**Kick-off: six-axis robot arm for arc welding and handling**

Our dealers equip small fabrication shops and want one floor-mounted arm for both jobs. They stock it, install it and service it themselves. We plan 400 a year.

**Work**
- Reach 1,440 mm from the base's turning axis to the wrist centre.
- Carry 12 kg, centred up to 100 mm in front of the tool face, plus a 10 kg wire feeder riding on the arm.
- Turn ±150° on the floor. Axes 1 to 4 reach 190°/s, axis 5 reaches 300°/s.
- Repeat within ±0.1 mm.
- Hold every axis when power fails.

**Room and mass**
- No more than 170 kg, for dealers' small hoists.
- Facing straight ahead, no wider than 450 mm, since arms stand side by side.
- Enter a 200 mm wide opening to 300 mm behind the wrist centre.

**Surroundings and interfaces**
- IP54, with welding spatter.
- Our 220 V cabinet drives motors rated at most 5.1 kW in total. Its cables need a size 16 B heavy-duty connector and a MIL-DTL-26482 shell 22 connector on the arm.
- Floor: four 18 mm holes on a 260 mm square.
- Tool: ISO 9409-1-40-4-M6.

**Dealer service**
- Keep axis positions through 120 days unplugged in stock. Anything that wears out for this is changed from outside.
- Reset the zero of each axis on site with a hand-held gauge.

**Cost**
- Arm without cabinet: €8,500 in parts and labour. Tooling: €60,000 in total.

Processes and suppliers are open.

# The design

**What the load asks**

The static case that sizes axes 2, 3 and 5 is the arm stretched level with tool and feeder. The tool's 118 N acts 205 mm from axis 5, 825 mm from axis 3 and 1,475 mm from axis 2. It alone asks 24, 97 and 174 N m. The feeder adds about 75 N m at axis 2. The arm's own weight, estimated, brings axis 2 to 560 N m.

**1. Drive the elbow at the elbow**

A parallel linkage could keep drive 3 at the shoulder. Its motor and reducer weigh 9.3 kg, so that would save 9.3 × 9.81 × 0.65 = 59 N m at axis 2. The shoulder drive gives 690 N m and doesn't need the saving, while the linkage adds bars and bearings. A balancing spring loses for the same reason.

The lengths are 150 mm forward to axis 2, a 650 mm lower arm, a 165 mm elbow offset and 620 mm to the wrist. Reach is 150 + 650 + √(620² + 165²) = 1,442 mm.

**2. One arm beside the shoulder**

A forked lower arm needs a second leg outside motor 2 and a second bearing bored in line. I use one leg, with motor 2 coaxial on the other side. The leg bows out to 192 mm from the centre plane and the motor ends at 210 mm, so the width is 402 mm.

**3. Size each axis**

| Axis | Static need, N m | Rated / peak, N m | What limits the rating |
|---|---|---|---|
| 1 | none | 690 / 1,500 | motor: 5.7 × 153 × 0.8 = 698, rounded down |
| 2 | 560 | 690 / 1,500 | as axis 1 |
| 3 | about 180 | 245 / 610 | reducer |
| 4 | 25 | 39 / 98 | reducer |
| 5 | 25 | 31 / 70 | reducer |
| 6 | none, load centred | 11 / 33 | motor: 0.32 × 50 × 0.7 |

Axis 1 turns an estimated 80 kg m² at full stretch. Reaching 190°/s in 0.3 s takes 80 × 3.3 / 0.3 = 880 N m, within its peak.

Axes 1 to 3 get cycloidal reducers whose own angular-contact bearings are the joints' bearings. The wrist axes get strain-wave units with crossed roller bearings, which are short and light. All motors are servos with brakes and absolute encoders.

At axis 2, eighteen M8 screws clamp the arm to the reducer, twelve at 54 mm radius and six at 38 mm. With 25 kN each and friction of 0.15 they hold 0.876 × 25,000 × 0.15 = 3,285 N m against 1,500.

**4. Iron below the elbow, aluminium beyond it**

Base, turret and lower arm are ductile iron, which is stiff and cheap to cast. Treated as a 75 × 101 mm tube with 7 mm walls, the lower arm's waist sees a bending stress of about 25 MPa at peak torque. Elbow housing, forearm, forearm covers and wrist are A356, because their weight acts on the long levers. All iron would press on the 170 kg limit and on axis 2.

**5. Keep the forearm narrow**

A motor in line with axis 5 would end about 160 mm from the centre plane, too far for the 200 mm opening. Motor 5 therefore lies across the forearm, 247.5 mm behind the wrist, and drives through a 1:1 belt in one beam. The other beam carries the leads and an idle bearing on a hollow trunnion. Motor 6 sits inside the wrist and drives its reducer directly. Over its covers the forearm measures 2 × (66 + 0.8 + 21) = 176 mm.

**6. Lead the cables through the joints**

- **Axis 1:** two trunk cables lie in a rolling loop round the column, in spring guards. The loop's bend travels half the turret's angle. A hollow reducer would need its motor offset and geared.
- **Axes 2 and 3:** two thinner trunks loop at the shoulder, run inside the lower arm and loop again to the back of the elbow.
- **Axis 4:** motor 4 stands beside the axis and drives a hollow 50:1 unit through a 2:1 belt. Four leads twist inside a 23 mm plastic sleeve. A coaxial motor would push them outside into the spatter.
- **Axis 5:** two leads make one turn round the axis and enter through the trunnion.

The torch or gripper hose stays outside on pads, so dealers can fit their own.

**7. End stops and zeros**

Axis 1's lug meets a soft 25 mm steel pin at about 171°. The pin bends in a crash and is then replaced. Polyurethane bushes stop axes 2 and 3, and pins in grooves stop axes 4 and 5. With only the cabinet's limits, an overrun of axis 4 could tear its leads, which would take the forearm's earth and could put 220 V on it. So a 12 mm steel pin beside the elbow's mouth runs in a groove round the hub's flange and ends the turn at ±123°, 3° past the working range. The leads lie 4.5 mm from the axis and twist over 102 mm. At 123° this takes up √(102² + 9.7²) − 102 = 0.5 mm, which their bend behind the sleeve gives. The drive's peak presses on the pin with 98 / 0.07 = 1,400 N and bends it with about 54 MPa. A crash into it at full speed must still be tested. Across every joint two 3 mm holes line up at zero for a gauge.

**8. Positions in storage**

A 2,400 mAh cell feeding 0.6 mA lasts 4,000 h, or about 167 days. It sits under a screw cap on the connector plate.

**Making 400 a year**

- **Sand casting, then milling:** base, turret, lower arm, elbow housing, forearm, forearm covers, wrist. Dies for parts this large would exceed the tooling budget. The patterns ask for 1.5° draft on most faces, 3 mm stock on main seats and openings for the cores.
- **Turning:** forearm hub, cable sleeve, trunnion, motor adapter, tool flange. Related pilots are turned in one chucking where they must run true. The hub's stop groove is milled afterwards.
- **Laser cutting:** motor plates, connector plate, elbow covers and harness plates. All stay flat; threads are tapped afterwards.
- **Rolled flat bar:** guard ring.
- **Cut sheet:** nitrile gaskets, 1 mm thick and pressed to 0.8 mm.
- **Etched FR4:** encoder backup board.
- **Bought:** motors, reducers, belts, pulleys, bearings, connectors, glands, junction box, seals, pins and screws.

**Assembly and service**

1. Fit reducer 1, motor 1 and the guard ring to the turret. Set it on the base and screw it from inside the column.
2. Fit reducer 2 and motor 2, then hang the lower arm on the reducer.
3. Build the elbow on a bench. Press in the stop pin of axis 4 first. Lay in belt 4 before its motor, then screw the elbow to the arm.
4. Fit the mouth bearing, hub and sleeve. Build forearm and wrist separately and bolt them on with eight M6 screws.
5. Draw in the finished harness. Split glands and slit bushes close round its trunks, so their plugs stay on.
6. Tension the belts by sliding the motor plates. Fit covers and cell, fill with grease and set the zeros.

Motors 1 to 3 unscrew from outside. Motors 2 and 3 take their brakes with them, and the arm would then fall on the fitter. Dealers must therefore sling the forearm from their hoist first. A sling only pulls upward, though, so where it hangs in front of a joint, it can't hold an arm whose weight lies behind that joint. Before release, axes 2 and 3 need a lock or prop that holds at any angle, which isn't in the model yet, and the service manual must describe it. Plug blocks behind covers separate the motor leads.

**Check against the brief**

- Reach: met, 1,442 mm against 1,440.
- 12 kg at 100 mm, with the feeder: static torque met on estimated weights, 560 of 690 N m at axis 2 and 25 of 31 at axis 5.
- Base turning: met, ±170° against ±150°.
- Speeds: met, 211°/s or more on axes 1 to 4 (190 asked) and 352°/s on axis 5 (300 asked).
- Repeatability: to be tested.
- Holding without power: a brake on every motor; to be tested.
- Mass: estimated at 150 kg; to be tested on a scale.
- Width: met, 402 of 450 mm.
- Opening: met, 176 mm wide in 200.
- IP54 and spatter: to be tested.
- Motor rating: met, 2 × 1,800 + 1,000 + 2 × 200 + 100 = 5,100 W at 220 V, just the 5.1 kW allowed.
- Cabinet connectors, floor holes and tool face: met, with a size 16 B and a MIL-DTL-26482 shell 22 connector, four 18 mm holes on a 260 mm square, and four M6 on a 40 mm circle to ISO 9409-1.
- Storage: met by calculation, about 167 days against 120; the cell changes from outside.
- Zero setting: gauge holes on all six axes; the gauge itself isn't in the model yet and must be drawn to fit them.
- Cost and tooling: not costed; parts and labour must be added up against €8,500, and all tooling against €60,000, before release. Sand castings, iron lower links, flat plates and bought drives serve the aim.

**Trade-offs I accept**

- Axis 6 has no hard stop and relies on the cabinet's limits.
- The life of the twisting leads must be tested.
- Axis 4 has two bearings close together. The outer one is bonded in place so that it sets true to the reducer's.
- Motor 6 can't be changed without taking reducer 6 off the wrist.

design.py (build123d, millimetres) builds the pieces and their assembly, and ends with product, the parts list, where each made piece names the folder of its shop programs. Its other words: bodies: what moves as one, the first standing still; joins: how the copies of a body hold; joints: a tree, each at 0 in the pose drawn; couples: gears, screws, belts and cables; cables: drawn only; order: each copy with the way it comes from, and how far; show: about six seconds of the product at work; stands: false if it is held, hung or bolted down; mounted: what a wall, door or bench holds; carries: the load of its use; yearly: how many are made in a year; spec: the ratings, loads, sizes and flows of such a product; drives: what moves each axis; tools: tool points with their payload; tolerances: datums, sizes and fits that matter, by piece. Part 1 of 5:

FILE: design.py
"""Six-axis welding and handling robot, 1,440 mm reach, 12 kg.

Every link has X forward or along it, Y along axes 2 and 3 (toward their motors) and Z up.
"""
import math
from functools import cache
from typing import NamedTuple

from build123d import *


X, Y, Z, FLAT = Vector(1, 0, 0), Vector(0, 1, 0), Vector(0, 0, 1), Plane.XY

SHOULDER_X, SHOULDER_Z = 150, 370
ARM_LENGTH = 650
ELBOW_OFFSET = 165
WRIST_X = 620  # axis 3 to the wrist centre
FLANGE_X = 105  # wrist centre to the tool face
ARM_LEAN, FOREARM_DROP = 39, 6
RANGE_1, RANGE_2, RANGE_3 = (-170, 170), (-95, 130), (-90, 85)  # from the zero pose: lower arm upright, forearm level
RANGE_4, RANGE_5, RANGE_6 = (-120, 120), (-100, 120), (-250, 250)
OVERRUN = 3  # degrees from the ends of axes 2 to 5 to their stops
ZERO_HOLE = 3  # two holes line up across each joint at its zero and take the pins of a gauge

# Foundry and machine shop
DRAFT = 1.5
STOCK = 3
LEAD_IN = 0.8
PITCH = {3: 0.5, 4: 0.7, 5: 0.8, 6: 1, 8: 1.25, 10: 1.5, 12: 1.5, 16: 1.5, 20: 1.5, 25: 1.5, 32: 1.5}
CLEAR = {3: 3.4, 4: 4.5, 5: 5.5, 6: 6.6, 8: 9, 10: 11}
SPIGOT_PLAY = 0.04  # off the shaft's diameter
GASKET, GASKET_FITTED = 1, 0.8
CORD, CORD_FITTED, MOTOR_RING, CARRIER_RING = 2.5, 2, 90, 35  # O-rings under the large motors' pilots and on the carriers' faces
THIN_CORD, THIN_CORD_FITTED, THIN_GROOVE = 1.5, 1.15, 2  # O-rings on both sides of the motor adapter
PLUG_THREAD, PLUG_LENGTH, PLUG_SUNK = 10, 8, 0.5  # grease plugs, DIN 906 M10 x 1
EARTH_BOSS, EARTH_SPOT_FACE, EARTH_DEPTH = 14, 16, 6
POWER_TRUNK, SIGNAL_TRUNK, UPPER_POWER, UPPER_SIGNAL = 16, 11, 12, 10  # over screen and jacket
POWER_LEAD, ELBOW_LEAD, THIN_LEAD, EARTH_LEAD = 9, 8, 5, 3
SPRING_GUARD = 4  # what it adds to a trunk's diameter


class Cycloid(NamedTuple):
    od: float
    flange: float
    pcd: float
    screw: int
    spigot: float
    back: float
    nose: float
    face: float
    output: float
    cranks: int
    cluster: tuple  # radius and angle of the M8 threads in each post of the carrier
    dowel: float  # radius at which the dowel stands
    motor: float  # seat to the motor's flange


LARGE = Cycloid(190, 16, 175, 8, 160, 28, 26, 32, 130, 3, ((54, -22.5), (54, -7.5), (54, 7.5), (54, 22.5), (38, -12), (38, 12)), 54, 101)
SMALL = Cycloid(145, 12, 135, 6, 124, 22, 24, 30, 100, 2, ((37, -36), (37, -12), (37, 12), (37, 36)), 37, 93)
CASE_SCREWS = 16
CARRIER_PILOT = 4  # depth of the carrier in its link
LARGE_RATIO, SMALL_RATIO = 153, 121


class Servo(NamedTuple):
    frame: float
    pilot: float
    pcd: float
    screw: int
    shaft: float
    reach: float
    flange: float
    stator: float
    brake: float
    length: float


MOTOR_1800 = Servo(100, 95, 115, 8, 19, 45, 12, 105, 138, 165)
MOTOR_1000 = Servo(100, 95, 115, 8, 19, 45, 12, 78, 110, 137)
MOTOR_200 = Servo(60, 50, 70, 5, 14, 30, 7, 52, 80, 100)
MOTOR_100 = Servo(40, 30, 46, 4, 8, 25, 5, 44, 69, 88)
MOTOR_PILOT = 3
TIE_SCREWS = (86, 48)  # pitches of the screws in the back of the 100 mm frames


class Ball(NamedTuple):
    """A thin section ball bearing; the size and number of its balls are approximate."""
    bore: float
    od: float
    width: float
    ball: float
    count: int


WRIST_BEARING, MOUTH_BEARING = Ball(40, 52, 7, 3, 28), Ball(90, 115, 13, 7, 28)  # 61808 and 61818

# Hollow strain-wave unit of axis 4, from the seat of its flange
HOLLOW_OD, HOLLOW_FLANGE, HOLLOW_PCD, HOLLOW_BODY, HOLLOW_BACK = 110, 9, 100, 90, 27.5
HOLLOW_NOSE, HOLLOW_FACE, HOLLOW_OUTPUT, HOLLOW_OUTPUT_PCD = 17, 21, 76, 60
HOLLOW_BORE, HOLLOW_INPUT, HOLLOW_INPUT_PCD, HOLLOW_END = 29, 42, 35.5, 33.5
# Flat strain-wave units of axes 5 and 6, from the output side of the flange
FLAT_OD, FLAT_FLANGE, FLAT_PCD, FLAT_BODY, FLAT_NOSE = 79, 6, 71, 63, 14
FLAT_FACE, FLAT_OUTPUT, FLAT_OUTPUT_PCD, FLAT_CAP, FLAT_CAP_HEIGHT = 18, 48, 36, 50, 1.5
CAP_6_HEIGHT, OUTPUT_6_PCD, OUTPUT_6_PLUG, HUB_6_END = 3.5, 17, 8, 2  # axis 6: a longer pilot, screws inside the tool's centring bore, and a plug over the shaft's end screw
RATIO_4, RATIO_5, RATIO_6 = 50, 100, 50
# HTD 3M belts
BELT_PITCH, BELT_WIDTH, PULLEY_TEETH, BIG_PULLEY_TEETH, BELT_4_TEETH, BELT_5_TEETH = 3, 9, 30, 60, 119, 195
PULLEY_HUB, PULLEY_FACE, PULLEY_FLANGE = 6.5, 10.5, 1
BELT_SLACK, BELT_TIGHT = 5, 2  # travel of the motor plates each way in their slots

# Base
FOOT, FOOT_HEIGHT, FOOT_CORNER, FOOT_PAD, FOOT_NOTCH = 300, 22, 22, 56, 8
FLOOR_HOLES, FLOOR_HOLE = 260, 18
TROUGH_D, TROUGH_WALL, TROUGH_TOP = 286, 9, 42
COLUMN_D, COLUMN_WALL, COLUMN_TOP, COLUMN_CEILING = 182, 9, 180, 158
BOX_BACK, BOX_WIDTH, BOX_TOP, BOX_WALL, BOX_DRAFT = -200, 204, 168, 8, 1.1
BOX_WINDOW, BOX_WINDOW_Z = (164, 116), 88
STOP_1_X, STOP_PIN, STOP_PIN_SEAT, STOP_WELL, STOP_WELL_FLOOR = -163, (25, 80), 30, (27, 60), 150  # the soft pin bends in its well and takes up a crash
STOP_D, STOP_HEIGHT, STOP_LUG_R, STOP_LUG_Y = 24, 22, 10, -76  # bushes and lugs of axes 2 and 3
STOP_POST_R = 13  # the lug that stands free on the elbow's ear
BASE_ENTRIES = (((-143, 58, 58), 32), ((-148, 4, 80), 26))  # power and signals: seat of the grommet, and the hole that passes the trunk's plugs
TROUGH_PAD_ANGLE, TROUGH_PAD_R, TROUGH_PAD, TROUGH_CLAMP_Z = 122, 94, (28, 74), 64  # the trunks' clamp on the column
ZERO_1_ANGLE = 155
BASE_EARTH = (-152, 0, 42)
DRAIN_ANGLE, DRAIN_Z, DRAIN_WELL_D = 60, 166.5, 12

# Turret
DISC_D, DISC_BOTTOM, DISC_RIM_TOP, DISC_CROWN = 296, 202, 254, 258
SEAT_1_Z = COLUMN_TOP - CARRIER_PILOT + LARGE.face
MOTOR_1_Z = SEAT_1_Z + LARGE.motor
SKIRT_ROOM = (102, 138, 242)  # inner and outer radius, top
DRUM_R, DRUM_LEFT, DRUM_RIGHT, SEAT_2_Y = 101, -52, 40, -56
DRUM_BEVEL = ((162, DRUM_RIGHT), (254, 8))  # the motor side narrows toward the front
MOTOR_2_Y = SEAT_2_Y + LARGE.motor
TOWER_BACK, TOWER_HALF, TOWER_TOP, WELL, WELL_SEAT = -70, 71, 342, 112, 104
MOTOR_PAD, NECK_BLEND, TOWER_BLEND = 106, 22, 14
NECK_ROOM, NECK_SIDE_WALL = ((164, 277, 5), (112, 283, 60), (68, 320, 6), (68, 264, 10)), 15  # cored out under the drum
LUG_HALF, LUG_TIP, LUG_TOP = 13, 174, 234
RIM_BOSSES, RIM_BOSS, RIM_BOSS_Y, RIM_BOSS_Z = (41, -48), 28, 150, 228  # for the lifting brackets
CLAMP_SEAT, CLAMP_SEAT_Y, CLAMP_SEAT_Z = 22, (-12, 32), 473
RING_BOTTOM, RING_OD, RING_WALL = 177, 297, 12
TURRET_WAYS = (((-36, 110), 32), ((-74, 98), 26))  # the trunks rise through these holes
GREASE_1_Z, THROAT = 290, 40

# Lower arm
ARM_FACE = SEAT_2_Y - LARGE.face + CARRIER_PILOT
SHOULDER_BOSS, ELBOW_BOSS, ARM_FLANK = 80, 63, 2570  # radii
ARM_BOW = ((-84, -143), (330, -191), (717, -125))
ARM_BELLY = ((84, ARM_FACE + STOCK), (125, -98), (200, -109), (300, -112), (430, -105), (520, -95), (582, ARM_FACE + STOCK))
ARM_WALL, ARM_EDGE = 7, 7
SHOULDER_RECESS, ELBOW_RECESS, RECESS_FLOOR = 139, 106, -104
CLAMP_PADS = ((132, -180), (556, -163))  # place along the arm, and the level of the flat
CLAMP_PAD, CLAMP_PITCH = (66, 54), 36
SPARE_POINT = (96, -175, -54)  # seat of a spare thread for equipment on the arm
ARM_PORTS, ARM_PORT, ARM_PORT_PAD, ARM_PORT_PCD = ((275, -107), (460, -97)), 56, 80, 68
ARM_EARTH = (216, -106, 0)  # on a boss below the lower port
STOP_2_R, STOP_2_ANGLES, STOP_3_R = 115, (0, -25), 97  # the bushes of the back and the forward stop of axis 2, and that of axis 3

# Elbow housing
SEAT_3_Y = ARM_FACE - CARRIER_PILOT + SMALL.face
MOTOR_3_Y = SEAT_3_Y + SMALL.motor
ELBOW_DRUM, STRUT_SIDES, STRUT_SLOT = 76, (-46, 30), (24, 76)
CASE_BACK, CASE_FRONT, CASE_CHIN, CASE_BOTTOM, CASE_SIDE, CASE_WALL = 42, 170, 158, 57, -84, 8
MOUTH_OD, MOUTH_ID, MOUTH_X, SEAT_4_X = 128, 111, 212, 170
MOUTH_SEAT, MOUTH_BORE = MOUTH_BEARING.width + 1, MOUTH_BEARING.od + 0.06  # the bearing is bonded, and sets true to the reducer's once the hub is on
MOUTH_BAND, MOUTH_BAND_X = 131, (146, 191)  # the raised band behind the mouth
CASE_TOP = ELBOW_OFFSET + MOUTH_OD / 2 + 2
LOBE_Y, LOBE_Z, LOBE_R, LOBE_BACK = 87, 98, 39, 113
BACK_WINDOW, BACK_WINDOW_Y, BACK_WINDOW_Z = (98, 72), -21, 165
SHELF_Y, BLOCK_X, BLOCK_Z, BLOCK_PITCH = -54, 122, 170, 76
LOBE_HOLE, LOBE_WALL = 46, 10
BELT_PORT, BELT_PORT_X, BELT_PORT_PLUG = 20, 135, 10  # a gauge reaches the middle of belt 4 through it
BACK_SPOT_FACE, SHELF_SPOT_FACE = (124, 106), (44, 92)
BARREL_BACK, LOBE_STEPS, LOBE_CUTTER = 120, ((61, 215), (52, 132), (35, 109)), 20  # the milled back of the belt case: from this Y outward, up to this Z
GROMMET_X, GROMMET_HOLE = 110, 36
NAPE_ROOM = ((10, 72, 4), (10, 82, 4), (58, 105), (82, 70), (60, 48, 5), (38, 63, 30))  # cored out between drum and case
GREASE_3_Y = -12
FEEDER_X, FEEDER_Y = (82, 140), (-8, -38)  # four threads in the roof take the wire feeder's bracket, 10 kg

# Forearm
HUB_FACE, HUB_FLANGE, HUB_OD, HUB_PCD = 226, 12, 126, 110
HUB_PILOT, HUB_PILOT_DEPTH, HUB_SCREWS = 76, 3, (60, 80, 100, 120, 240, 260, 280, 300)
STOP_4_PIN, STOP_4_DEPTH, STOP_4_R, STOP_4_GROOVE, STOP_4_LUG_R = (12, 35), 24, 70, 14, 72  # a pin beside the elbow's mouth runs in a groove round the hub's flange
SLEEVE_OD, SLEEVE_ID, SLEEVE_BACK, SLEEVE_COLLAR, SLEEVE_COLLAR_HEIGHT = 27, 23, 118, 50, 3
SLEEVE_SEAT, SLEEVE_SEAT_LENGTH, SLEEVE_PRESS = 30, 18, 0.08  # it is pressed into the hub, and takes the twist of the leads
ROOT_FLANGE, ROOT_BORE, ROOT_RELIEF, NECK_WALL = 12, 42, 96, 7
NECK = ((234, 45, 44, 43), (262, 45, 43, 41), (290, 50, 41, 34), (320, 56, 40, 25), (350, 59, 40, 17), (400, 59, 40, 14), (490, 59, 39, 14))  # x, half width, half height, corner
BEAM_X, BEAM_ROOT_R, BEAM_TIP_R, BEAM_INNER, BEAM_OUTER, BEAM_RIM, BEAM_FLOOR = 340, 44, 50, 45, 66, 9, 53  # the cast cheeks stand 3.6 clear of the wrist
FORK_X = 440
MOTOR_5_X, MOTOR_5_Y = WRIST_X - (BELT_5_TEETH - PULLEY_TEETH) * BELT_PITCH / 2, BEAM_FLOOR - 3
COVER_HEIGHT, COVER_WALL, COVER_RIM, COVER_EDGE, COVER_SEAT = 21, 4, 14, 12, 6
PLATE = 6  # motor plates
HOSE_PAD, HOSE_PAD_X, HOSE_PAD_Z, HOSE_PITCH = (48, 18), 400, 47, 30  # takes the holder of the torch's or the gripper's hose
WRIST_PLUG_X, WRIST_PLUG_PITCH, LEAD_CLAMP_X = 496, 36, 540  # in the cable beam
STOP_5_PIN, STOP_5_R, STOP_5_GROOVE = (8, 16), 38, (10, 5)  # a pin in the cable beam runs in a groove of the wrist

# Wrist
WRIST_R, WRIST_HALF, WRIST_BARREL, WRIST_BORE, WRIST_ROOM_R, WRIST_ROOM_HALF = 48, 41, 80, 58, 41, 25.5
BEARING_FLOAT, BEARING_PLAY, TRUNNION_PLAY = 0.5, 0.02, 0.3  # the reducer locates the wrist; the idle side finds its own place before it is screwed tight
PRESS = 0.02  # interference of the bearing's outer ring and of dowels
TOOL_SPIGOT, TOOL_SPIGOT_LENGTH, TOOL_PCD, TOOL_PILOT, TOOL_PILOT_DEPTH = 49.98, 7, 40, 25, 10  # ISO 9409-1-40-4-M6: 50 h8 outside, 25 H7 inside and 6 deep above the screw heads
TOOL_OD, TOOL_THICK, TOOL_COLLAR = 56, 14, 3
SEAT_6_X = FLANGE_X - TOOL_THICK - FLAT_FACE
ADAPTER, ADAPTER_SPIGOT = 7, 6
WRIST_FACE = SEAT_6_X - FLAT_FLANGE - ADAPTER
TRUNNION_FLANGE, TRUNNION_BORE = 6, 30


def facing(at, out, x=None):
    """The plane through at whose z points along out."""
    return Plane(Vector(at), x_dir=x or (Y if abs(out.X) > 0.9 else X), z_dir=out)


def side(y):
    """The plane at that Y in which a sketch reads as (X, Z)."""
    return Plane.XZ.offset(-y)


def polar(r, angle):
    return r * math.cos(math.radians(angle)), r * math.sin(math.radians(angle))


def evenly(count, start=0.0):
    return [start + 360 * k / count for k in range(count)]


def around(plane, pcd, angles, z=0.0):
    return [plane.from_local_coords((*polar(pcd / 2, a), z)) for a in angles]


def outline(plane, *corners):
    """A face through corners (x, y) or (x, y, radius)."""
    face = Face(Wire.make_polygon([(c[0], c[1], 0) for c in corners]))
    for x, y, r in (c for c in corners if len(c) > 2):
        face = face.fillet_2d(r, [face.vertices().sort_by_distance((x, y, 0))[0]])
    return plane * face


def oblong(plane, x, y, width, height, r):
    return outline(plane, *((x + i * width / 2, y + j * height / 2, r) for i, j in ((-1, -1), (1, -1), (1, 1), (-1, 1))))


def disc(plane, x, y, d):
    return plane * (Pos(x, y) * Face(Wire.make_circle(d / 2)))


def stadium(plane, a, ra, b, rb):
    """Two circles and the tangents between them."""
    a, b = Vector(*a), Vector(*b)
    way = math.degrees(math.atan2(b.Y - a.Y, b.X - a.X))
    turn = math.degrees(math.acos((ra - rb) / (b - a).length))
    p = [a + polar(ra, way + k) for k in (turn, 180, -turn)] + [b + polar(rb, way + k) for k in (-turn, 0, turn)]
    return plane * Face(Wire([Edge.make_three_point_arc(*p[:3]), Edge.make_line(p[2], p[3]), Edge.make_three_point_arc(*p[3:]), Edge.make_line(p[5], p[0])]))


def prism(face, way, draft=0.0):
    """The face drawn out along way, narrowing by the draft."""
    with BuildPart() as solid:
        extrude(face if face.normal_at().dot(way) > 0 else -face, amount=way.length, taper=draft)
    return solid.part


def drafted(face, low, high, way=Y):
    """A face in the parting, drawn out to both sides with draft."""
    return prism(face, way * low, DRAFT).fuse(prism(face, way * high, DRAFT))


def parted(plane, left, right, low, high, r):
    """A rounded section from low to high across the parting, whose flanks lean in from it."""
    lean = math.tan(math.radians(DRAFT))
    flank = lambda x, i: [(x + i * low * lean, low, r), (x, 0), (x - i * high * lean, high, r)]
    return outline(plane, *flank(right, 1), *flank(left, -1)[::-1])


def gabled(plane, low, high, half, slope=DRAFT):
    """All that lies between two levels of the plane, which slope in from its XZ plane, the parting."""
    lean = half * math.tan(math.radians(slope))
    ridge = [(-half, low + lean), (0, low), (half, low + lean), (half, high - lean), (0, high), (-half, high - lean)]
    return plane * prism(outline(Plane.YZ.offset(-half), *ridge), X * 2 * half)


def turned(plane, *corners):
    """A profile of (radius, z) or (radius, z, fillet) turned about the plane's z."""
    return plane * Solid.revolve(outline(Plane.XZ, *corners), 360, Axis.Z)


def rod(plane, d, z0, z1):
    return Solid.make_cylinder(d / 2, abs(z1 - z0), plane.offset(min(z0, z1)))


def seat(plane, d, depth):
    """The room of a bore with its lead-in, below the plane."""
    return turned(plane, (0, 1), (d / 2 + LEAD_IN, 1), (d / 2 + LEAD_IN, 0), (d / 2, -LEAD_IN), (d / 2, -depth), (0, -depth))


def edges_at(shape, axis, level):
    """The edges that lie in the plane across that axis."""
    return [e for e in shape.edges() if all(abs((e @ t).dot(axis) - level) < 1e-3 for t in (0, 0.3, 0.6, 1))]


class Holes(NamedTuple):
    """Like holes: their mouths, the way out of the metal, and "drill", "blind", "flat", "ream", "tap" or "tap through"."""
    at: list
    out: Vector
    d: float
    depth: float
    kind: str = "drill"
    pitch: float = 0
    passage: float = 0  # the depth of the tapping drill, where it runs on as a passage

    @property
    def lead(self):
        return self.pitch or PITCH[self.d]

    @property
    def pilot(self):
        """The drill that goes before the tap or the reamer."""
        return round(self.d - (self.lead if "tap" in self.kind else (0.2 if self.d < 13 else 0.5) * (self.kind == "ream")) + 1e-6, 1)

    @property
    def drilled(self):
        return self.passage or self.depth + {"tap": 3 * self.lead if "tap" in self.kind else 0, "ream": max(2, self.d / 5)}.get(self.kind, 0)


def cut_holes(*groups):
    """Cuts holes into the part being built; a thread is plain, with its drilled run-out below."""
    tools = []
    for g in groups:
        for at in g.at:
            mouth = facing(at, g.out)
            tools.append(rod(mouth, g.d, 0, -g.depth))
            if g.drilled > g.depth:
                tools.append(rod(mouth, g.pilot, -g.depth, -g.drilled))
    add(tools, mode=Mode.SUBTRACT)


def threads(*groups):
    return [{"male": False, "d": g.d, "pitch": g.lead, "from": list(at), "to": list(Vector(at) - g.out * g.depth)} for g in groups for at in g.at]


def posts(size):
    return evenly(size.cranks)


def carrier_points(plane, size, z):
    return [plane.from_local_coords((*polar(r, post + a), z)) for post in posts(size) for r, a in size.cluster]


def dowel_point(plane, size):
    return plane.from_local_coords((*polar(size.dowel, 180 / size.cranks), size.face))


def case_threads(plane, size):
    return Holes(around(plane, size.pcd, evenly(CASE_SCREWS, 180 / CASE_SCREWS)), plane.z_dir, size.screw, {8: 16, 6: 15}[size.screw], "tap")


def motor_threads(plane, motor, depth, kind="tap"):
    return Holes(around(plane, motor.pcd, evenly(4, 45)), -plane.z_dir, motor.screw, depth, kind)


def carrier_holes(plane, size, wall):
    """What a link needs to sit on a carrier: screw holes, the dowel's hole and a grease port."""
    return (Holes(carrier_points(plane, size, size.face), -plane.z_dir, CLEAR[8], wall),
            Holes([dowel_point(plane, size)], -plane.z_dir, 8 - PRESS, 10, "ream"),
            grease_port(plane.from_local_coords((0, 0, size.face + CORD_FITTED)), -plane.z_dir, wall - CORD_FITTED))


def grease_port(at, out, wall):
    return Holes([Vector(at)], out, PLUG_THREAD, wall, "tap through", 1)


def ring_pocket(plane, size):
    """The floor of the pocket whose O-ring seals a link to its carrier, inside all the screws."""
    return disc(plane.offset(size.face + CORD_FITTED), 0, 0, CARRIER_RING + 2 * CORD)


def zero_hole(at, out):
    return Holes([Vector(at)], out, ZERO_HOLE, ZERO_HOLE, "blind")


def drum_radius(r, y):
    """Of a cast drum, that far from its parting."""
    return r - abs(y) * math.tan(math.radians(DRAFT))


def lug_centre(r, angle, sense, lug_r=STOP_LUG_R):
    """Where a lug stands that meets a stop bush which has come to that angle."""
    return polar(r, angle + sense * 2 * math.degrees(math.asin((STOP_D / 2 + lug_r) / 2 / r)))


def earth_point(at, out):
    """The spot face and the thread of an earth screw."""
    return Holes([Vector(at) + out * STOCK], out, EARTH_SPOT_FACE, STOCK, "flat"), Holes([Vector(at)], out, 4, EARTH_DEPTH, "tap")


# Where the drives sit in their links
REDUCER_1, MOTOR_1 = facing((0, 0, SEAT_1_Z), -Z), facing((0, 0, MOTOR_1_Z), -Z, Y)
REDUCER_2, MOTOR_2 = facing((SHOULDER_X, SEAT_2_Y, SHOULDER_Z), -Y), facing((SHOULDER_X, MOTOR_2_Y, SHOULDER_Z), -Y, -Z)
CARRIER_2, CARRIER_3 = facing((0, SEAT_2_Y, 0), -Y), facing((ARM_LENGTH, SEAT_3_Y, 0), -Y)
REDUCER_3, MOTOR_3 = facing((0, SEAT_3_Y, 0), -Y), facing((0, MOTOR_3_Y, 0), -Y)
REDUCER_4, MOTOR_4 = facing((SEAT_4_X, 0, ELBOW_OFFSET), X), facing((LOBE_BACK - PLATE, LOBE_Y, LOBE_Z), X, Z)
REDUCER_5, MOTOR_5 = facing((WRIST_X, BEAM_FLOOR, 0), -Y), facing((MOTOR_5_X, MOTOR_5_Y, 0), Y, -X)
MOUTH, TRUNNION = facing((MOUTH_X, 0, ELBOW_OFFSET), X), facing((WRIST_X, -BEAM_FLOOR, 0), Y)
OUTPUT_5, REDUCER_6, MOTOR_6 = facing((0, BEAM_FLOOR, 0), -Y), facing((SEAT_6_X, 0, 0), X), facing((WRIST_FACE - ADAPTER_SPIGOT, 0, 0), X, -Y)


# ---------------------------------------------------------------- Base
CARRIER_1_HOLES = carrier_holes(REDUCER_1, LARGE, COLUMN_TOP - CARRIER_PILOT - COLUMN_CEILING)[:2]
DRAIN_WAY, DRAIN_R = Vector(*polar(1, DRAIN_ANGLE)), COLUMN_D / 2 - 2.5  # the old grease of axis 1 leaves through the side of the column
DRAIN_WELL = Holes([ring_pocket(REDUCER_1, LARGE).center()], Z, DRAIN_WELL_D, 12, "flat")
DRAIN_THREAD = Holes([DRAIN_WAY * DRAIN_R + Z * DRAIN_Z], DRAIN_WAY, PLUG_THREAD, PLUG_LENGTH + 3, "tap", 1, DRAIN_R - 1)
BASE_EARTH_FACE, BASE_EARTH_THREAD = earth_point(BASE_EARTH, -X)
FLOOR_POINTS = [Vector(i * FLOOR_HOLES / 2, j * FLOOR_HOLES / 2, FOOT_HEIGHT + 1) for i, j in ((1, 1), (-1, 1), (-1, -1), (1, -1))]
FLOOR_BOLT_HOLES = Holes(FLOOR_POINTS, Z, FLOOR_HOLE, FOOT_HEIGHT + 1)
FLOOR_SPOT_FACES = Holes(FLOOR_POINTS, Z, 30, 3, "flat")
STOP_1_WELL = oblong(FLAT.offset(STOP_WELL_FLOOR), STOP_1_X, 0, *STOP_WELL, 10.5)
STOP_1_SEAT = Holes([Vector(STOP_1_X, 0, STOP_WELL_FLOOR)], Z, STOP_PIN[0] - PRESS, STOP_PIN_SEAT, "ream")
BOX_FACE = facing((BOX_BACK, 0, BOX_WINDOW_Z), -X)
BOX_THREADS = Holes([BOX_FACE.from_local_coords((x, y)) for x in (-(BOX_WINDOW[0] / 2 + 8), BOX_WINDOW[0] / 2 + 8) for y in (-50, 0, 50)], -X, 5, 11, "tap")
ENTRY_FACES = [Holes([Vector(at) - X * 8], -X, d + 8, 8, "flat") for at, d in BASE_ENTRIES]
ENTRY_HOLES = [Holes([Vector(at)], -X, d, -at[0] - math.sqrt((TROUGH_D / 2 - 12) ** 2 - (at[1] + d / 2) ** 2), "flat") for at, d in BASE_ENTRIES]
PAD_WAY = Vector(*polar(1, TROUGH_PAD_ANGLE))
TROUGH_SEAT = facing(PAD_WAY * drum_radius(TROUGH_PAD_R, TROUGH_CLAMP_Z - FOOT_HEIGHT) + Z * TROUGH_CLAMP_Z, PAD_WAY * polar(1, DRAFT)[0] + Z * polar(1, DRAFT)[1], Z * polar(1, DRAFT)[0] - PAD_WAY * polar(1, DRAFT)[1])
TROUGH_CLAMP_THREAD = Holes([TROUGH_SEAT.origin], TROUGH_SEAT.z_dir, 6, 13, "tap through")
BASE_ZERO = zero_hole((*polar(RING_OD / 2 + 5, ZERO_1_ANGLE), BOX_TOP), Z)
COLUMN_SPOT_FACE = 126


@cache
def base_body():
    """The base as it leaves the sand, before its cores."""
    low, half, pad = Plane.XY.offset(-STOCK), FOOT / 2, FOOT / 2 - FOOT_PAD
    edge = [(half, half, FOOT_CORNER), (pad, half, 6), (pad - FOOT_NOTCH, half - FOOT_NOTCH, 6), (FOOT_NOTCH - pad, half - FOOT_NOTCH, 6), (-pad, half, 6), (-half, half, FOOT_CORNER)]
    r, lean = TROUGH_D / 2, math.tan(math.radians(DRAFT))
    with BuildPart() as base:
        add(prism(outline(low, *edge, *((x, -y, c) for x, y, c in edge[::-1])), Z * (FOOT_HEIGHT + STOCK), 2 * DRAFT))
        fillet(edges_at(base.part, Z, FOOT_HEIGHT), 3)
        add(turned(Plane.XY, (0, 10), (r - 2, 10), (r - 2, FOOT_HEIGHT), (r - 3, TROUGH_TOP, 3), (r - 2 - TROUGH_WALL, TROUGH_TOP, 3), (r - 3 - TROUGH_WALL, FOOT_HEIGHT + 1, 4),
                   (COLUMN_D / 2, FOOT_HEIGHT + 1, 6), (COLUMN_D / 2 - 3.2, COLUMN_TOP + STOCK), (LARGE.output / 2 - STOCK, COLUMN_TOP + STOCK),
                   (LARGE.output / 2 - STOCK - 1, COLUMN_TOP - 1), (0, COLUMN_TOP - 1)))
        with BuildPart(mode=Mode.PRIVATE) as box:  # the terminal box stands round the back of the trough
            spread = BOX_TOP * math.tan(math.radians(BOX_DRAFT))
            back, front = BOX_BACK - 2.6 - spread, -96
            add(prism(oblong(low, (back + front) / 2, 0, front - back, BOX_WIDTH + 2 * spread, 8), Z * (BOX_TOP + STOCK), BOX_DRAFT))
            fillet(edges_at(box.part, Z, BOX_TOP), 2.5)
            add(Solid.make_cone(r - 8, r - 8 + (BOX_TOP + 10) * lean, BOX_TOP + 10, low), mode=Mode.SUBTRACT)
        add(box.part)
        add(prism(oblong(facing((0, 0, FOOT_HEIGHT), Z, PAD_WAY), TROUGH_PAD_R - 8, 0, 16, TROUGH_PAD[0], 4), Z * TROUGH_PAD[1], DRAFT))
    return base.part


@cache
def base_cores():
    """The hollow of the column, and the room in the terminal box with its window."""
    r, top = COLUMN_D / 2 - COLUMN_WALL, COLUMN_CEILING - STOCK
    column = turned(Plane.XY, (0, -30), (r + 1, -30), (r + 4, -STOCK), (r + 4, 0), (r, 20), (r - 4, top, 8), (0, top))
    with BuildPart() as room:
        add(prism(oblong(facing((BOX_BACK - 30, 0, BOX_WINDOW_Z), X), 0, 0, *BOX_WINDOW, 10), X * 120))
        add(prism(oblong(facing((BOX_BACK + 16, 0, BOX_WINDOW_Z + 2), X), 0, 0, BOX_WIDTH - 2 * BOX_WALL, BOX_TOP - 28, 10), X * 70))
        add(rod(Plane.XY, TROUGH_D + 8, 0, BOX_TOP), mode=Mode.SUBTRACT)
        add(prism(oblong(FLAT.offset(STOP_WELL_FLOOR - BOX_WALL), STOP_1_X + 3, 0, STOP_WELL[0] + 24, STOP_WELL[1] + 2 * BOX_WALL, 12), Z * 30), mode=Mode.SUBTRACT)  # round the stop's well
        add(rod(facing(STOP_1_SEAT.at[0], Z), STOP_PIN[0] + 18, 0, -STOP_PIN_SEAT - 12), mode=Mode.SUBTRACT)
        for at, d in BASE_ENTRIES:
            add(rod(facing(at, X), d + 6, -STOCK - 1, 26), mode=Mode.SUBTRACT)
        add(rod(facing(BASE_EARTH, X), EARTH_BOSS, -2, 12), mode=Mode.SUBTRACT)
    return column, room.part


def make_base():
    with BuildPart() as base:
        add(base_body())
        add(base_cores(), mode=Mode.SUBTRACT)
        split(bisect_by=Plane.XY)
        split(bisect_by=Plane.XY.offset(COLUMN_TOP), keep=Keep.BOTTOM)
        split(bisect_by=Plane.YZ.offset(BOX_BACK))
        add(seat(Plane.XY.offset(COLUMN_TOP), LARGE.output, CARRIER_PILOT), mode=Mode.SUBTRACT)
        add(rod(Plane.XY, COLUMN_SPOT_FACE, COLUMN_CEILING - 10, COLUMN_CEILING), mode=Mode.SUBTRACT)
        add(prism(ring_pocket(REDUCER_1, LARGE), Z * CORD_FITTED), mode=Mode.SUBTRACT)
        add(prism(STOP_1_WELL, Z * (BOX_TOP - STOP_WELL_FLOOR)), mode=Mode.SUBTRACT)
        cut_holes(FLOOR_SPOT_FACES, *ENTRY_FACES, BASE_EARTH_FACE, DRAIN_WELL)
        cut_holes(*CARRIER_1_HOLES, FLOOR_BOLT_HOLES, STOP_1_SEAT, BOX_THREADS, *ENTRY_HOLES, BASE_EARTH_THREAD, DRAIN_THREAD, TROUGH_CLAMP_THREAD, BASE_ZERO)
    return base.part


# ---------------------------------------------------------------- Turret
CASE_1_THREADS, CASE_2_THREADS = case_threads(REDUCER_1, LARGE), case_threads(REDUCER_2, LARGE)
MOTOR_1_THREADS, MOTOR_2_THREADS = motor_threads(MOTOR_1, MOTOR_1800, 15), motor_threads(MOTOR_2, MOTOR_1800, 15)
RING_PCD, RING_SCREWS = RING_OD - RING_WALL, evenly(6, 30)
RING_THREADS = Holes(around(Plane.XY, RING_PCD, RING_SCREWS, DISC_BOTTOM), -Z, 5, 12, "tap")
RIM_BOSS_THREADS = [Holes([Vector(x, i * RIM_BOSS_Y, RIM_BOSS_Z) for x in RIM_BOSSES], Y * i, 8, 14, "tap") for i in (-1, 1)]
CLAMP_THREAD = Holes([Vector(SHOULDER_X, sum(CLAMP_SEAT_Y) / 2, CLAMP_SEAT_Z)], Z, 6, 10, "tap")
TURRET_WAY_HOLES = [Holes([Vector(*at, DISC_CROWN)], Z, d, DISC_CROWN - SKIRT_ROOM[2] + 8, "flat") for at, d in TURRET_WAYS]
TURRET_ZEROS = (zero_hole((*polar(DISC_D / 2, ZERO_1_ANGLE), DISC_BOTTOM + 8), Vector(*polar(1, ZERO_1_ANGLE))),
                zero_hole((SHOULDER_X + drum_radius(DRUM_R, DRUM_LEFT + 10), DRUM_LEFT + 10, SHOULDER_Z), X))
JUNCTION_PAD, JUNCTION_X, JUNCTION_Z, JUNCTION_Y = (66, 18), -4, 322, TOWER_HALF + 2
JUNCTION_THREADS = Holes([Vector(JUNCTION_X + x, JUNCTION_Y, JUNCTION_Z) for x in (-24, 4)], Y, 5, 10, "tap")
GREASE_1_THREAD = grease_port((0, -TOWER_HALF, GREASE_1_Z), -Y, TOWER_HALF - THROAT + 1)
GREASE_2_THREAD = grease_port((SHOULDER_X - 10, DRUM_RIGHT, SHOULDER_Z + 66), Y, 36)
SEAT_2_BOSS = 192


def gear_room(size, wall_at, cone):
    """The cored room for a cycloidal reducer and its input gear, open at both ends."""
    r, end = size.spigot / 2 - STOCK, size.motor + 30
    return [(0, 33), (r, 30), (r, -wall_at, 8), (THROAT, -wall_at - cone, 8), (THROAT, -end), (0, -end - 2)]


@cache
def turret_body():
    r = DISC_D / 2
    with BuildPart() as turret:
        table = rod(Plane.XY, DISC_D, COLUMN_TOP, SHOULDER_Z) & gabled(Plane.XY, DISC_BOTTOM - STOCK - 2.5, DISC_CROWN, r + 2)
        add(table.fillet(5, [e for e in table.edges() if e.center().Z > DISC_RIM_TOP - 1 and e.geom_type != GeomType.LINE]))
        with BuildSketch(side(0), mode=Mode.PRIVATE) as head:  # the shoulder drum, and its neck that flows into the rim
            with BuildLine():
                chin = Vector(SHOULDER_X, SHOULDER_Z) + polar(DRUM_R, -42)
                drum = ThreePointArc((SHOULDER_X - DRUM_R, SHOULDER_Z), (SHOULDER_X, SHOULDER_Z + DRUM_R), chin)
                TangentArc(chin, (r - 12, DISC_BOTTOM + 14), tangent=drum % 1)
                Polyline((r - 12, DISC_BOTTOM + 14), (SHOULDER_X - DRUM_R, DISC_BOTTOM + 14), (SHOULDER_X - DRUM_R, SHOULDER_Z))
            make_face()
        neck = drafted(side(0) * head.sketch_local.face(), DRUM_LEFT, DRUM_RIGHT)
        (x0, y0), (x1, y1) = DRUM_BEVEL
        neck = neck.cut(prism(outline(Plane.XY.offset(RING_BOTTOM), (x0, y0), (x1, y1), (x1, y0 + 5), (x0, y0 + 5)), Z * SHOULDER_Z))
        rims = [e for e in neck.edges() if min(abs((e @ t).Y) for t in (0, 1)) > 5 and e.center().Z > DISC_BOTTOM + 15 and (e.geom_type != GeomType.LINE or abs(e.center().X - x0) > 0.1)]
        add(neck.fillet(3, rims))
        foot, blend = DISC_RIM_TOP - 2, NECK_BLEND
        flare = outline(Plane.YZ.offset(60), (DRUM_LEFT - blend - 1, foot - 6), (DRUM_RIGHT + blend + 1, foot - 6), (DRUM_RIGHT + blend + 1, foot), (DRUM_RIGHT - 0.5, foot, blend), (DRUM_RIGHT - 0.5, foot + blend + 1),
                        (DRUM_LEFT + 0.5, foot + blend + 1), (DRUM_LEFT + 0.5, foot, blend), (DRUM_LEFT - blend - 1, foot))
        add(prism(flare, X * 100) & rod(Plane.XY, DISC_D - 3, foot - 10, SHOULDER_Z))
        tower = drafted(outline(side(0), (TOWER_BACK - 4, DISC_RIM_TOP - 10), (92, DISC_RIM_TOP - 10), (40, TOWER_TOP + 2, 12), (-30, TOWER_TOP + 2, 30), (TOWER_BACK, MOTOR_1_Z + 6, 30)), -TOWER_HALF, TOWER_HALF)
        add(tower.fillet(6, edges_at(tower, Y, -TOWER_HALF) + edges_at(tower, Y, TOWER_HALF)))
        skirt = [(DISC_RIM_TOP + TOWER_BLEND * high, TOWER_BLEND * wide - 0.6) for high, wide in ((0, 1), (0.35, 0.45), (0.9, 0.12), (1.6, 0))]
        add(Solid.make_loft([parted(Plane.XY.offset(z), TOWER_BACK - 3 - out, 92 - 0.52 * (z - DISC_RIM_TOP + 10) + out, -TOWER_HALF - out, TOWER_HALF + out, 7 + out).outer_wire() for z, out in skirt]))
        add(prism(disc(side(DRUM_LEFT + 2), SHOULDER_X, SHOULDER_Z, SEAT_2_BOSS + 1), Y * (SEAT_2_Y - STOCK - DRUM_LEFT - 2), 3))
        add(prism(oblong(side(16), SHOULDER_X, SHOULDER_Z, MOTOR_PAD + 2, MOTOR_PAD + 2, 10), Y * (MOTOR_2_Y + STOCK - 16), 2))
        add(prism(oblong(side(TOWER_HALF - 2), JUNCTION_X, JUNCTION_Z, *JUNCTION_PAD, 6), Y * (JUNCTION_Y + 4 - TOWER_HALF), 3))
        hook = RING_OD / 2 + 3
        add(drafted(outline(side(0), (r - 8, DISC_BOTTOM + 3), (hook, DISC_BOTTOM + 3), (hook, RING_BOTTOM - 2), (LUG_TIP, RING_BOTTOM - 2), (LUG_TIP, LUG_TOP - 8, 6), (r - 8, LUG_TOP + 8)), -LUG_HALF, LUG_HALF))
        add(drafted(oblong(side(0), SHOULDER_X, CLAMP_SEAT_Z + STOCK - 8, CLAMP_SEAT, 16, 2), *CLAMP_SEAT_Y))
        for x in RIM_BOSSES:
            add([prism(oblong(side(i * 122), x, RIM_BOSS_Z, RIM_BOSS + 2, RIM_BOSS + 2, 8), Y * i * (RIM_BOSS_Y + 2 - 122), 2) for i in (-1, 1)])
        stop = Vector(SHOULDER_X, SHOULDER_Z) + lug_centre(STOP_2_R, 90 - RANGE_2[1] - OVERRUN + STOP_2_ANGLES[1], -1)  # a rib at the foot of the neck ends the forward swing of axis 2
        rib = stadium(side(0), stop, STOP_LUG_R + 2, (r - 26, DISC_RIM_TOP - 18), STOP_LUG_R + 4)
        add(prism(rib, Y * STOP_LUG_Y, DRAFT))
    return turret.part


@cache
def turret_cores():
    """The underside with the room of reducer 1, the well of motor 1, and the room of reducer 2."""
    inner, outer, top = SKIRT_ROOM
    r, floor = LARGE.spigot / 2 - STOCK, MOTOR_1_Z + STOCK
    with BuildPart() as under:
        add(turned(Plane.XY, (0, DISC_BOTTOM - 36), (outer, DISC_BOTTOM - 30), (outer - 1, top, 8), (inner + 1, top, 8), (inner, SEAT_1_Z - STOCK), (r, SEAT_1_Z - STOCK),
                   (r, SEAT_1_Z + 43, 6), (58, SEAT_1_Z + 48, 8), (THROAT, SEAT_1_Z + 66, 8), (THROAT, floor + 2), (0, floor + 2)))
        add([rod(facing(at, bosses.out), 24, 0, -22) for bosses in RIM_BOSS_THREADS for at in bosses.at], mode=Mode.SUBTRACT)
        add(drafted(oblong(side(0), 0, floor + 60, WELL + 2, 120, 3), -WELL / 2, WELL / 2))
        add(drafted(outline(side(0), (inner + 3, top - 12), (outer - 3, top - 12), (outer - 3, top + 2, 10), *NECK_ROOM, (inner + 3, top + 22, 10)), DRUM_LEFT + NECK_SIDE_WALL, DRUM_RIGHT - NECK_SIDE_WALL))
    return under.part, turned(REDUCER_2, *gear_room(LARGE, 60, 20))


def make_turret():
    with BuildPart() as turret:
        add(turret_body())
        add(turret_cores(), mode=Mode.SUBTRACT)
        add(rod(Plane.XY, RING_OD + 2, DISC_BOTTOM - 30, DISC_BOTTOM), mode=Mode.SUBTRACT)
        add([rod(REDUCER_1, 2 * SKIRT_ROOM[0] + 8, 0, 10), rod(REDUCER_2, SEAT_2_BOSS + 3, 0, 10)], mode=Mode.SUBTRACT)
        add([seat(plane, LARGE.spigot, LARGE.back + 2) for plane in (REDUCER_1, REDUCER_2)], mode=Mode.SUBTRACT)
        add([prism(oblong(Plane.XY.offset(MOTOR_1_Z), 0, 0, WELL_SEAT, WELL_SEAT, 10.5), Z * 20), rod(MOTOR_2, 1.6 * MOTOR_PAD, 0, -10)], mode=Mode.SUBTRACT)
        add([seat(plane.reverse(), MOTOR_1800.pilot, MOTOR_PILOT + CORD_FITTED) for plane in (MOTOR_1, MOTOR_2)], mode=Mode.SUBTRACT)
        add(prism(oblong(side(JUNCTION_Y), JUNCTION_X, JUNCTION_Z, JUNCTION_PAD[0] + 4, JUNCTION_PAD[1] + 4, 1), Y * 6), mode=Mode.SUBTRACT)
        split(bisect_by=Plane.XY.offset(CLAMP_SEAT_Z), keep=Keep.BOTTOM)
        split(bisect_by=Plane.XY.offset(RING_BOTTOM))
        split(bisect_by=side(-RIM_BOSS_Y), keep=Keep.BOTTOM)
        split(bisect_by=side(RIM_BOSS_Y))
        cut_holes(CASE_1_THREADS, CASE_2_THREADS, MOTOR_1_THREADS, MOTOR_2_THREADS, RING_THREADS, *RIM_BOSS_THREADS, CLAMP_THREAD, *TURRET_WAY_HOLES, JUNCTION_THREADS, GREASE_1_THREAD, GREASE_2_THREAD, *TURRET_ZEROS)
    return turret.part


# ---------------------------------------------------------------- Lower arm
ARM_FLOOR = ARM_FACE - CARRIER_PILOT - RECESS_FLOOR
CARRIER_2_HOLES, CARRIER_3_HOLES = carrier_holes(CARRIER_2, LARGE, ARM_FLOOR), carrier_holes(CARRIER_3, SMALL, ARM_FLOOR)
ARM_STOPS = [polar(STOP_2_R, STOP_2_ANGLES[0]), (ARM_LENGTH - STOP_3_R, 0), polar(STOP_2_R, STOP_2_ANGLES[1])]
ARM_STOP_THREADS = Holes([Vector(x, ARM_FACE, z) for x, z in ARM_STOPS], Y, 10, 18, "tap")
ARM_ZEROS = zero_hole((0, ARM_FACE - 8, -SHOULDER_BOSS), -Z), zero_hole((ARM_LENGTH, ARM_FACE - 8, ELBOW_BOSS), Z)
ARM_PORT_PLANES = [facing((x, y, 0), Y) for x, y in ARM_PORTS]
ARM_PORT_THREADS = Holes([p for plane in ARM_PORT_PLANES for p in around(plane, ARM_PORT_PCD, evenly(4, 45))], Y, 4, 9, "tap")
CLAMP_THREADS = [Holes([Vector(x, y, i * CLAMP_PITCH / 2) for i in (-1, 1)], -Y, 6, 9, "tap") for x, y in CLAMP_PADS]
SPARE_FACE, SPARE_THREAD = Holes([Vector(SPARE_POINT) - Y * 4], -Y, 10, 4, "flat"), Holes([Vector(SPARE_POINT)], -Y, 6, 9, "tap")
ARM_EARTH_FACE, ARM_EARTH_THREAD = earth_point(ARM_EARTH, Y)
RECESSES = ((0, SHOULDER_RECESS), (ARM_LENGTH, ELBOW_RECESS))
RECESS_LEDGE = 6  # of cast floor left round the spot face


def arm_side(inset):
    """The arm seen along its axes: two bosses joined by hollow flanks."""
    a, b = ARM_FLANK + SHOULDER_BOSS, ARM_FLANK + ELBOW_BOSS
    x = (a * a - b * b + ARM_LENGTH ** 2) / (2 * ARM_LENGTH)
    centre, far = Vector(x, math.sqrt(a * a - x * x)), Vector(ARM_LENGTH, 0)
    p, q = centre.normalized() * (SHOULDER_BOSS - inset), far + (centre - far).normalized() * (ELBOW_BOSS - inset)
    waist, flip = centre - Y * (ARM_FLANK + inset), lambda v: Vector(v.X, -v.Y)
    arcs = ((p, waist, q), (q, far + X * (ELBOW_BOSS - inset), flip(q)), (flip(q), flip(waist), flip(p)), (flip(p), X * (inset - SHOULDER_BOSS), p))
    return prism(side(-60) * Face(Wire([Edge.make_three_point_arc(*arc) for arc in arcs])), Y * -150)


def arm_bow(inset):
    """The arm seen from the front: bowed outward, thickest at the parting."""
    def bow(z):
        thin = inset + abs(z) * math.tan(math.radians(DRAFT))
        outer, inner = [Vector(x, y + thin, z) for x, y in ARM_BOW], [Vector(x, y - thin, z) for x, y in ARM_BELLY]
        inner = [Vector(outer[0].X, inner[0].Y + 1, z), *inner, Vector(outer[-1].X, inner[0].Y + 1, z)]
        belly = Edge.make_spline(inner[1:-1], [Vector(1, -0.25), Vector(1, 0.15)])
        return Wire([Edge.make_three_point_arc(*outer), Edge.make_line(outer[-1], inner[-1]), Edge.make_line(inner[-1], inner[-2]), belly, Edge.make_line(inner[1], inner[0]), Edge.make_line(inner[0], outer[0])])
    return Solid.make_loft([bow(z) for z in (-SHOULDER_BOSS - 5, 0, SHOULDER_BOSS + 5)], ruled=True)


@cache
def lower_arm_body():
    with BuildPart() as arm:
        add(arm_side(0))
        add(arm_bow(0), mode=Mode.INTERSECT)
        outer = [e for e in arm.edges() if max((e @ t).Y for t in (0, 0.5, 1)) < -120 and max(abs((e @ t).Z) for t in (0, 0.5, 1)) > 1]
        fillet(outer, ARM_EDGE)
        for x, _ in ARM_STOPS[:2]:
            add(turned(facing((x, ARM_FACE + STOCK, 0), Y), (0, 0.6), (13, 0), (15, -22), (0, -22)))
        x, z = ARM_STOPS[2]  # a rib from the parting carries the bush of the forward stop
        add(prism(oblong(FLAT, x, ARM_FACE + STOCK - 9.5, 30, 20, 3), Z * (z - STOP_D / 2 - 2), DRAFT))
        add(turned(facing(ARM_EARTH, Y), (0, 2.4), (EARTH_BOSS / 2, 2), (EARTH_BOSS / 2 + 2, -8), (0, -8)))
        for plane in ARM_PORT_PLANES:
            add(turned(plane, (0, STOCK + 1), (ARM_PORT_PAD / 2, STOCK - 0.5), (ARM_PORT_PAD / 2 + 2, -17), (0, -17)))
    return arm.part


@cache
def lower_arm_cores():
    """The hollow with its two ports, and the two recesses."""
    with BuildPart() as hollow:
        add(arm_side(ARM_WALL))
        add(arm_bow(ARM_WALL), mode=Mode.INTERSECT)
        for x, d in RECESSES:
            add(rod(facing((x, 0, 0), -Y), d + 2 * ARM_WALL + 6, 0, 220), mode=Mode.SUBTRACT)
        add(hollow.solids().sort_by(SortBy.VOLUME)[-1], mode=Mode.REPLACE)
        for x, z in ARM_STOPS:
            add(rod(facing((x, ARM_FACE, z), -Y), 26, 0, 28), mode=Mode.SUBTRACT)
        for x, y in CLAMP_PADS:
            add(prism(oblong(side(y + 15), x, 0, CLAMP_PAD[0] + 10, CLAMP_PAD[1] + 10, 12), Y * -30), mode=Mode.SUBTRACT)
        add(rod(facing(SPARE_POINT, Y), 24, 0, 16), mode=Mode.SUBTRACT)
        for plane in ARM_PORT_PLANES:
            add(rod(plane, ARM_PORT_PAD - 2, 0, -15), mode=Mode.SUBTRACT)
            add(turned(plane, (0, 46), (ARM_PORT / 2, 45), (ARM_PORT / 2, -30), (0, -30)))
    floor = -RECESS_FLOOR + STOCK
    recesses = [turned(facing((x, 0, 0), -Y), (0, floor), (d / 2 - 1, floor, 4), (d / 2 + 1, 205), (0, 208)) for x, d in RECESSES]
    return hollow.part, *recesses


def make_lower_arm():
    with BuildPart() as arm:
        add(lower_arm_body())
        add(lower_arm_cores(), mode=Mode.SUBTRACT)
        split(bisect_by=side(ARM_FACE))
        add([rod(plane, ARM_PORT_PAD + 6, 0, 10) for plane in ARM_PORT_PLANES], mode=Mode.SUBTRACT)
        for (x, d), plane, size in zip(RECESSES, (CARRIER_2, CARRIER_3), (LARGE, SMALL)):
            add(seat(facing((x, ARM_FACE, 0), Y), size.output, CARRIER_PILOT), mode=Mode.SUBTRACT)
            add(prism(ring_pocket(plane, size), Y * CORD_FITTED), mode=Mode.SUBTRACT)
            add(rod(facing((x, RECESS_FLOOR, 0), -Y), d - 2 * RECESS_LEDGE, 0, 10), mode=Mode.SUBTRACT)
        for x, y in CLAMP_PADS:
            add(prism(oblong(side(y), x, 0, *CLAMP_PAD, 8.5), Y * -20), mode=Mode.SUBTRACT)
        cut_holes(SPARE_FACE, ARM_EARTH_FACE)
        cut_holes(*CARRIER_2_HOLES, *CARRIER_3_HOLES, ARM_STOP_THREADS, ARM_PORT_THREADS, *CLAMP_THREADS, SPARE_THREAD, ARM_EARTH_THREAD, *ARM_ZEROS)
    return arm.part


# ---------------------------------------------------------------- Elbow housing
CASE_3_THREADS = case_threads(REDUCER_3, SMALL)
MOTOR_3_THREADS = motor_threads(MOTOR_3, MOTOR_1000, 16)
CASE_4_THREADS = Holes(around(REDUCER_4, HOLLOW_PCD, evenly(12, 15)), X, 4, 12, "tap")
CASE_CORNERS = ((CASE_BACK - STOCK, CASE_TOP, 22), (CASE_BACK - STOCK, 100, 30), (72, CASE_BOTTOM, 24), (CASE_CHIN, CASE_BOTTOM, 16), (CASE_CHIN, 126, 20), (CASE_FRONT + 2, 142, 20), (CASE_FRONT + 2, CASE_TOP, 22))

WINDOW_SCREWS = ((CASE_BACK + 7, 205), (CASE_BACK + 7, 118), (92, CASE_BOTTOM + 8), (CASE_CHIN - 10, CASE_BOTTOM + 11), (CASE_FRONT - 6, 156), (CASE_FRONT - 6, 205), (106, CASE_TOP - 8))
WINDOW_THREADS = Holes([Vector(x, CASE_SIDE, z) for x, z in WINDOW_SCREWS], -Y, 4, 9, "tap")
BACK_FACE = facing((CASE_BACK, BACK_WINDOW_Y, BACK_WINDOW_Z), -X)
BACK_THREADS = Holes([BACK_FACE.from_local_coords((x, y)) for x in (-36, 36) for y in (-BACK_WINDOW[1] / 2 - 7, BACK_WINDOW[1] / 2 + 7)], -X, 4, 9, "tap")
MOTOR_4_SLOTS = ((76, 141), (48, 75), (48, 96))
MOTOR_4_PLATE_THREADS = Holes([Vector(LOBE_BACK, y, z) for y, z in MOTOR_4_SLOTS], -X, 5, LOBE_WALL, "tap through")
BLOCK_THREADS = Holes([Vector(BLOCK_X, SHELF_Y, BLOCK_Z + i * BLOCK_PITCH / 2) for i in (-1, 1)], -Y, 4, 8, "tap through")
FEEDER_THREADS = Holes([Vector(x, y, CASE_TOP) for x in FEEDER_X for y in FEEDER_Y], Z, 6, 11, "tap")
GREASE_3_THREAD = grease_port((-ELBOW_DRUM, GREASE_3_Y, 0), -X, ELBOW_DRUM - SMALL.spigot / 2 + STOCK + 1)
STOP_4_SEAT = Holes([Vector(MOUTH_X, -STOP_4_R, ELBOW_OFFSET)], X, STOP_4_PIN[0] - PRESS, STOP_4_DEPTH, "ream")
SEAT_3_BOSS = 148
GROMMET = facing((GROMMET_X, sum(STRUT_SIDES) / 2, CASE_BOTTOM + CASE_WALL + 3), Z)
LOBE_LEAN = math.degrees(math.acos((BARREL_BACK / 2 - 1 - LOBE_R) / math.hypot(LOBE_Y, ELBOW_OFFSET - LOBE_Z)) - math.atan2(ELBOW_OFFSET - LOBE_Z, LOBE_Y))
LOBE_FLANK = Vector(0, *polar(1, LOBE_LEAN))
BELT_PORT_THREAD = Holes([Vector(BELT_PORT_X, LOBE_Y / 2, (ELBOW_OFFSET + LOBE_Z) / 2) + LOBE_FLANK * (BARREL_BACK / 2 - 1 + LOBE_R) / 2], LOBE_FLANK, BELT_PORT, CASE_WALL, "tap through")
ELBOW_ZEROS = zero_hole((-drum_radius(ELBOW_DRUM, STRUT_SIDES[0] + 10), STRUT_SIDES[0] + 10, 0), -X), zero_hole((MOUTH_X - 6, 0, ELBOW_OFFSET + MOUTH_OD / 2), Z)


def strut_face():
    """Where the strut leaves the drum, and the point at the chin that it rises to."""
    chin = Vector(CASE_CHIN - 9, 0, CASE_BOTTOM + 6)
    angle = math.degrees(math.atan2(chin.Z, chin.X) - math.acos(ELBOW_DRUM / chin.length))
    x, z = polar(ELBOW_DRUM, angle)
    return Vector(x, 0, z), chin


def case_outline(plane, inset=0.0):
    face = outline(plane, *CASE_CORNERS)
    return Face(face.outer_wire().offset_2d(-inset)) if inset else face


def lobe_outline(x, inset=0.0):
    """The belt case seen from the front, from the barrel down to motor 4."""
    top, centre = Vector(0, ELBOW_OFFSET) + polar(BARREL_BACK / 2 - 1 - inset, LOBE_LEAN), Vector(LOBE_Y, LOBE_Z)
    nose = [centre + polar(LOBE_R - inset, a) for a in (LOBE_LEAN, -20, DRAFT - 90)]
    heel = Vector(0, nose[2].Y - nose[2].X * math.tan(math.radians(DRAFT)))
    lines = Wire.make_polygon([nose[2], heel, Vector(0, ELBOW_OFFSET), top, nose[0]], close=False)
    return Plane.YZ.offset(x) * Face(Wire([*lines.edges(), Edge.make_three_point_arc(*nose)]))


@cache
def elbow_body():
    foot, chin = strut_face()
    axis_4 = facing((0, 0, ELBOW_OFFSET), X)
    with BuildPart() as elbow:
        case = drafted(case_outline(side(0)), CASE_SIDE - STOCK, STRUT_SIDES[1] - 6)
        roof = outline(Plane.YZ, (0, CASE_TOP + 5), (0, CASE_TOP), (STRUT_SIDES[1] + 6, CASE_TOP - 14), (STRUT_SIDES[1] + 6, CASE_TOP + 5))
        add(case.cut(prism(roof, X * MOUTH_X)))
        add(turned(axis_4, (0, CASE_BACK - STOCK - 1), (BARREL_BACK / 2, CASE_BACK - STOCK - 1, 7), (BARREL_BACK / 2, LOBE_BACK + 2, 30), (MOUTH_OD / 2, LOBE_BACK + 32, 30), (MOUTH_OD / 2, MOUTH_X + 6), (0, MOUTH_X + 6))
            & gabled(facing((0, 0, ELBOW_OFFSET), X, Z), CASE_BACK - STOCK, MOUTH_X + STOCK + 1, MOUTH_OD))
        (x0, x1), r = MOUTH_BAND_X, MOUTH_BAND / 2
        add(turned(axis_4, (r - 3, x0 - 6), (r, x0), (r, x1), (r - 3, x1 + 2)))
        add(prism(oblong(side(-20), (CASE_FRONT + MOUTH_X) / 2 - 2, ELBOW_OFFSET, MOUTH_X - CASE_FRONT + 10, 28, 2.5), Y * -62, DRAFT))  # carries the stop pin of axis 4
        with BuildPart(mode=Mode.PRIVATE) as lobe:
            add(prism(lobe_outline(LOBE_BACK - 8), X * 60))
            add(prism(outline(Plane.XY, (LOBE_BACK - 5, 0), (CASE_CHIN + 0.3, 0), (CASE_CHIN - 3.3, 140), (LOBE_BACK - 1.4, 140)), Z * CASE_TOP), mode=Mode.INTERSECT)
            fillet([e for e in lobe.faces().sort_by(Axis.X)[-1].edges() if e.center().Y > 35 and e.center().Z < ELBOW_OFFSET + 10], 8)
        add(lobe.part)
        with BuildSketch(side(0), mode=Mode.PRIVATE) as strut:
            with BuildLine():
                nape = Vector(CASE_BACK + 34, 122)
                heel = Vector(*polar(ELBOW_DRUM, math.degrees(math.atan2(nape.Y, nape.X) + math.acos(ELBOW_DRUM / nape.length))))
                ThreePointArc(heel, (0, -ELBOW_DRUM), (foot.X, foot.Z))
                Polyline((foot.X, foot.Z), (chin.X, chin.Z), (CASE_CHIN - 6, chin.Z + 24), (CASE_CHIN - 6, nape.Y), nape, heel)
            make_face()
        leg = drafted(side(0) * strut.sketch_local.face(), *STRUT_SIDES)
        add(leg.fillet(4, edges_at(leg, Y, STRUT_SIDES[1])))
        add(prism(disc(side(STRUT_SIDES[0] + 2), 0, 0, SEAT_3_BOSS + 1), Y * (SEAT_3_Y - STOCK - STRUT_SIDES[0] - 2), DRAFT))
        add(prism(oblong(side(STRUT_SIDES[1] - 2), 0, 0, MOTOR_PAD, MOTOR_PAD, 10), Y * (MOTOR_3_Y + STOCK - STRUT_SIDES[1] + 2), 2))
        x, z = lug_centre(STOP_3_R, RANGE_3[1] + OVERRUN - 90, 1)  # a rib under the case meets the stop bush of the lower arm
        lug = stadium(side(STRUT_SIDES[0] + 2), (x, z), STOP_LUG_R + 0.5, (x, CASE_BOTTOM - 2), STOP_LUG_R + 0.5)
        add(prism(lug, Y * (STOP_LUG_Y - STRUT_SIDES[0] - 2), DRAFT))
        ear = Vector(*lug_centre(STOP_3_R, RANGE_3[0] - OVERRUN - 90, -1, STOP_POST_R))  # and an ear behind the drum meets it on the way up
        add(drafted(stadium(side(0), ear, STOP_POST_R + 3, ear * 0.72, STOP_POST_R + 3), STRUT_SIDES[0] - 1, 6))
        add(prism(disc(side(STRUT_SIDES[0] + 2), ear.X, ear.Y, 2 * STOP_POST_R + 1), Y * (STOP_LUG_Y - STRUT_SIDES[0] - 2), DRAFT))
    return elbow.part
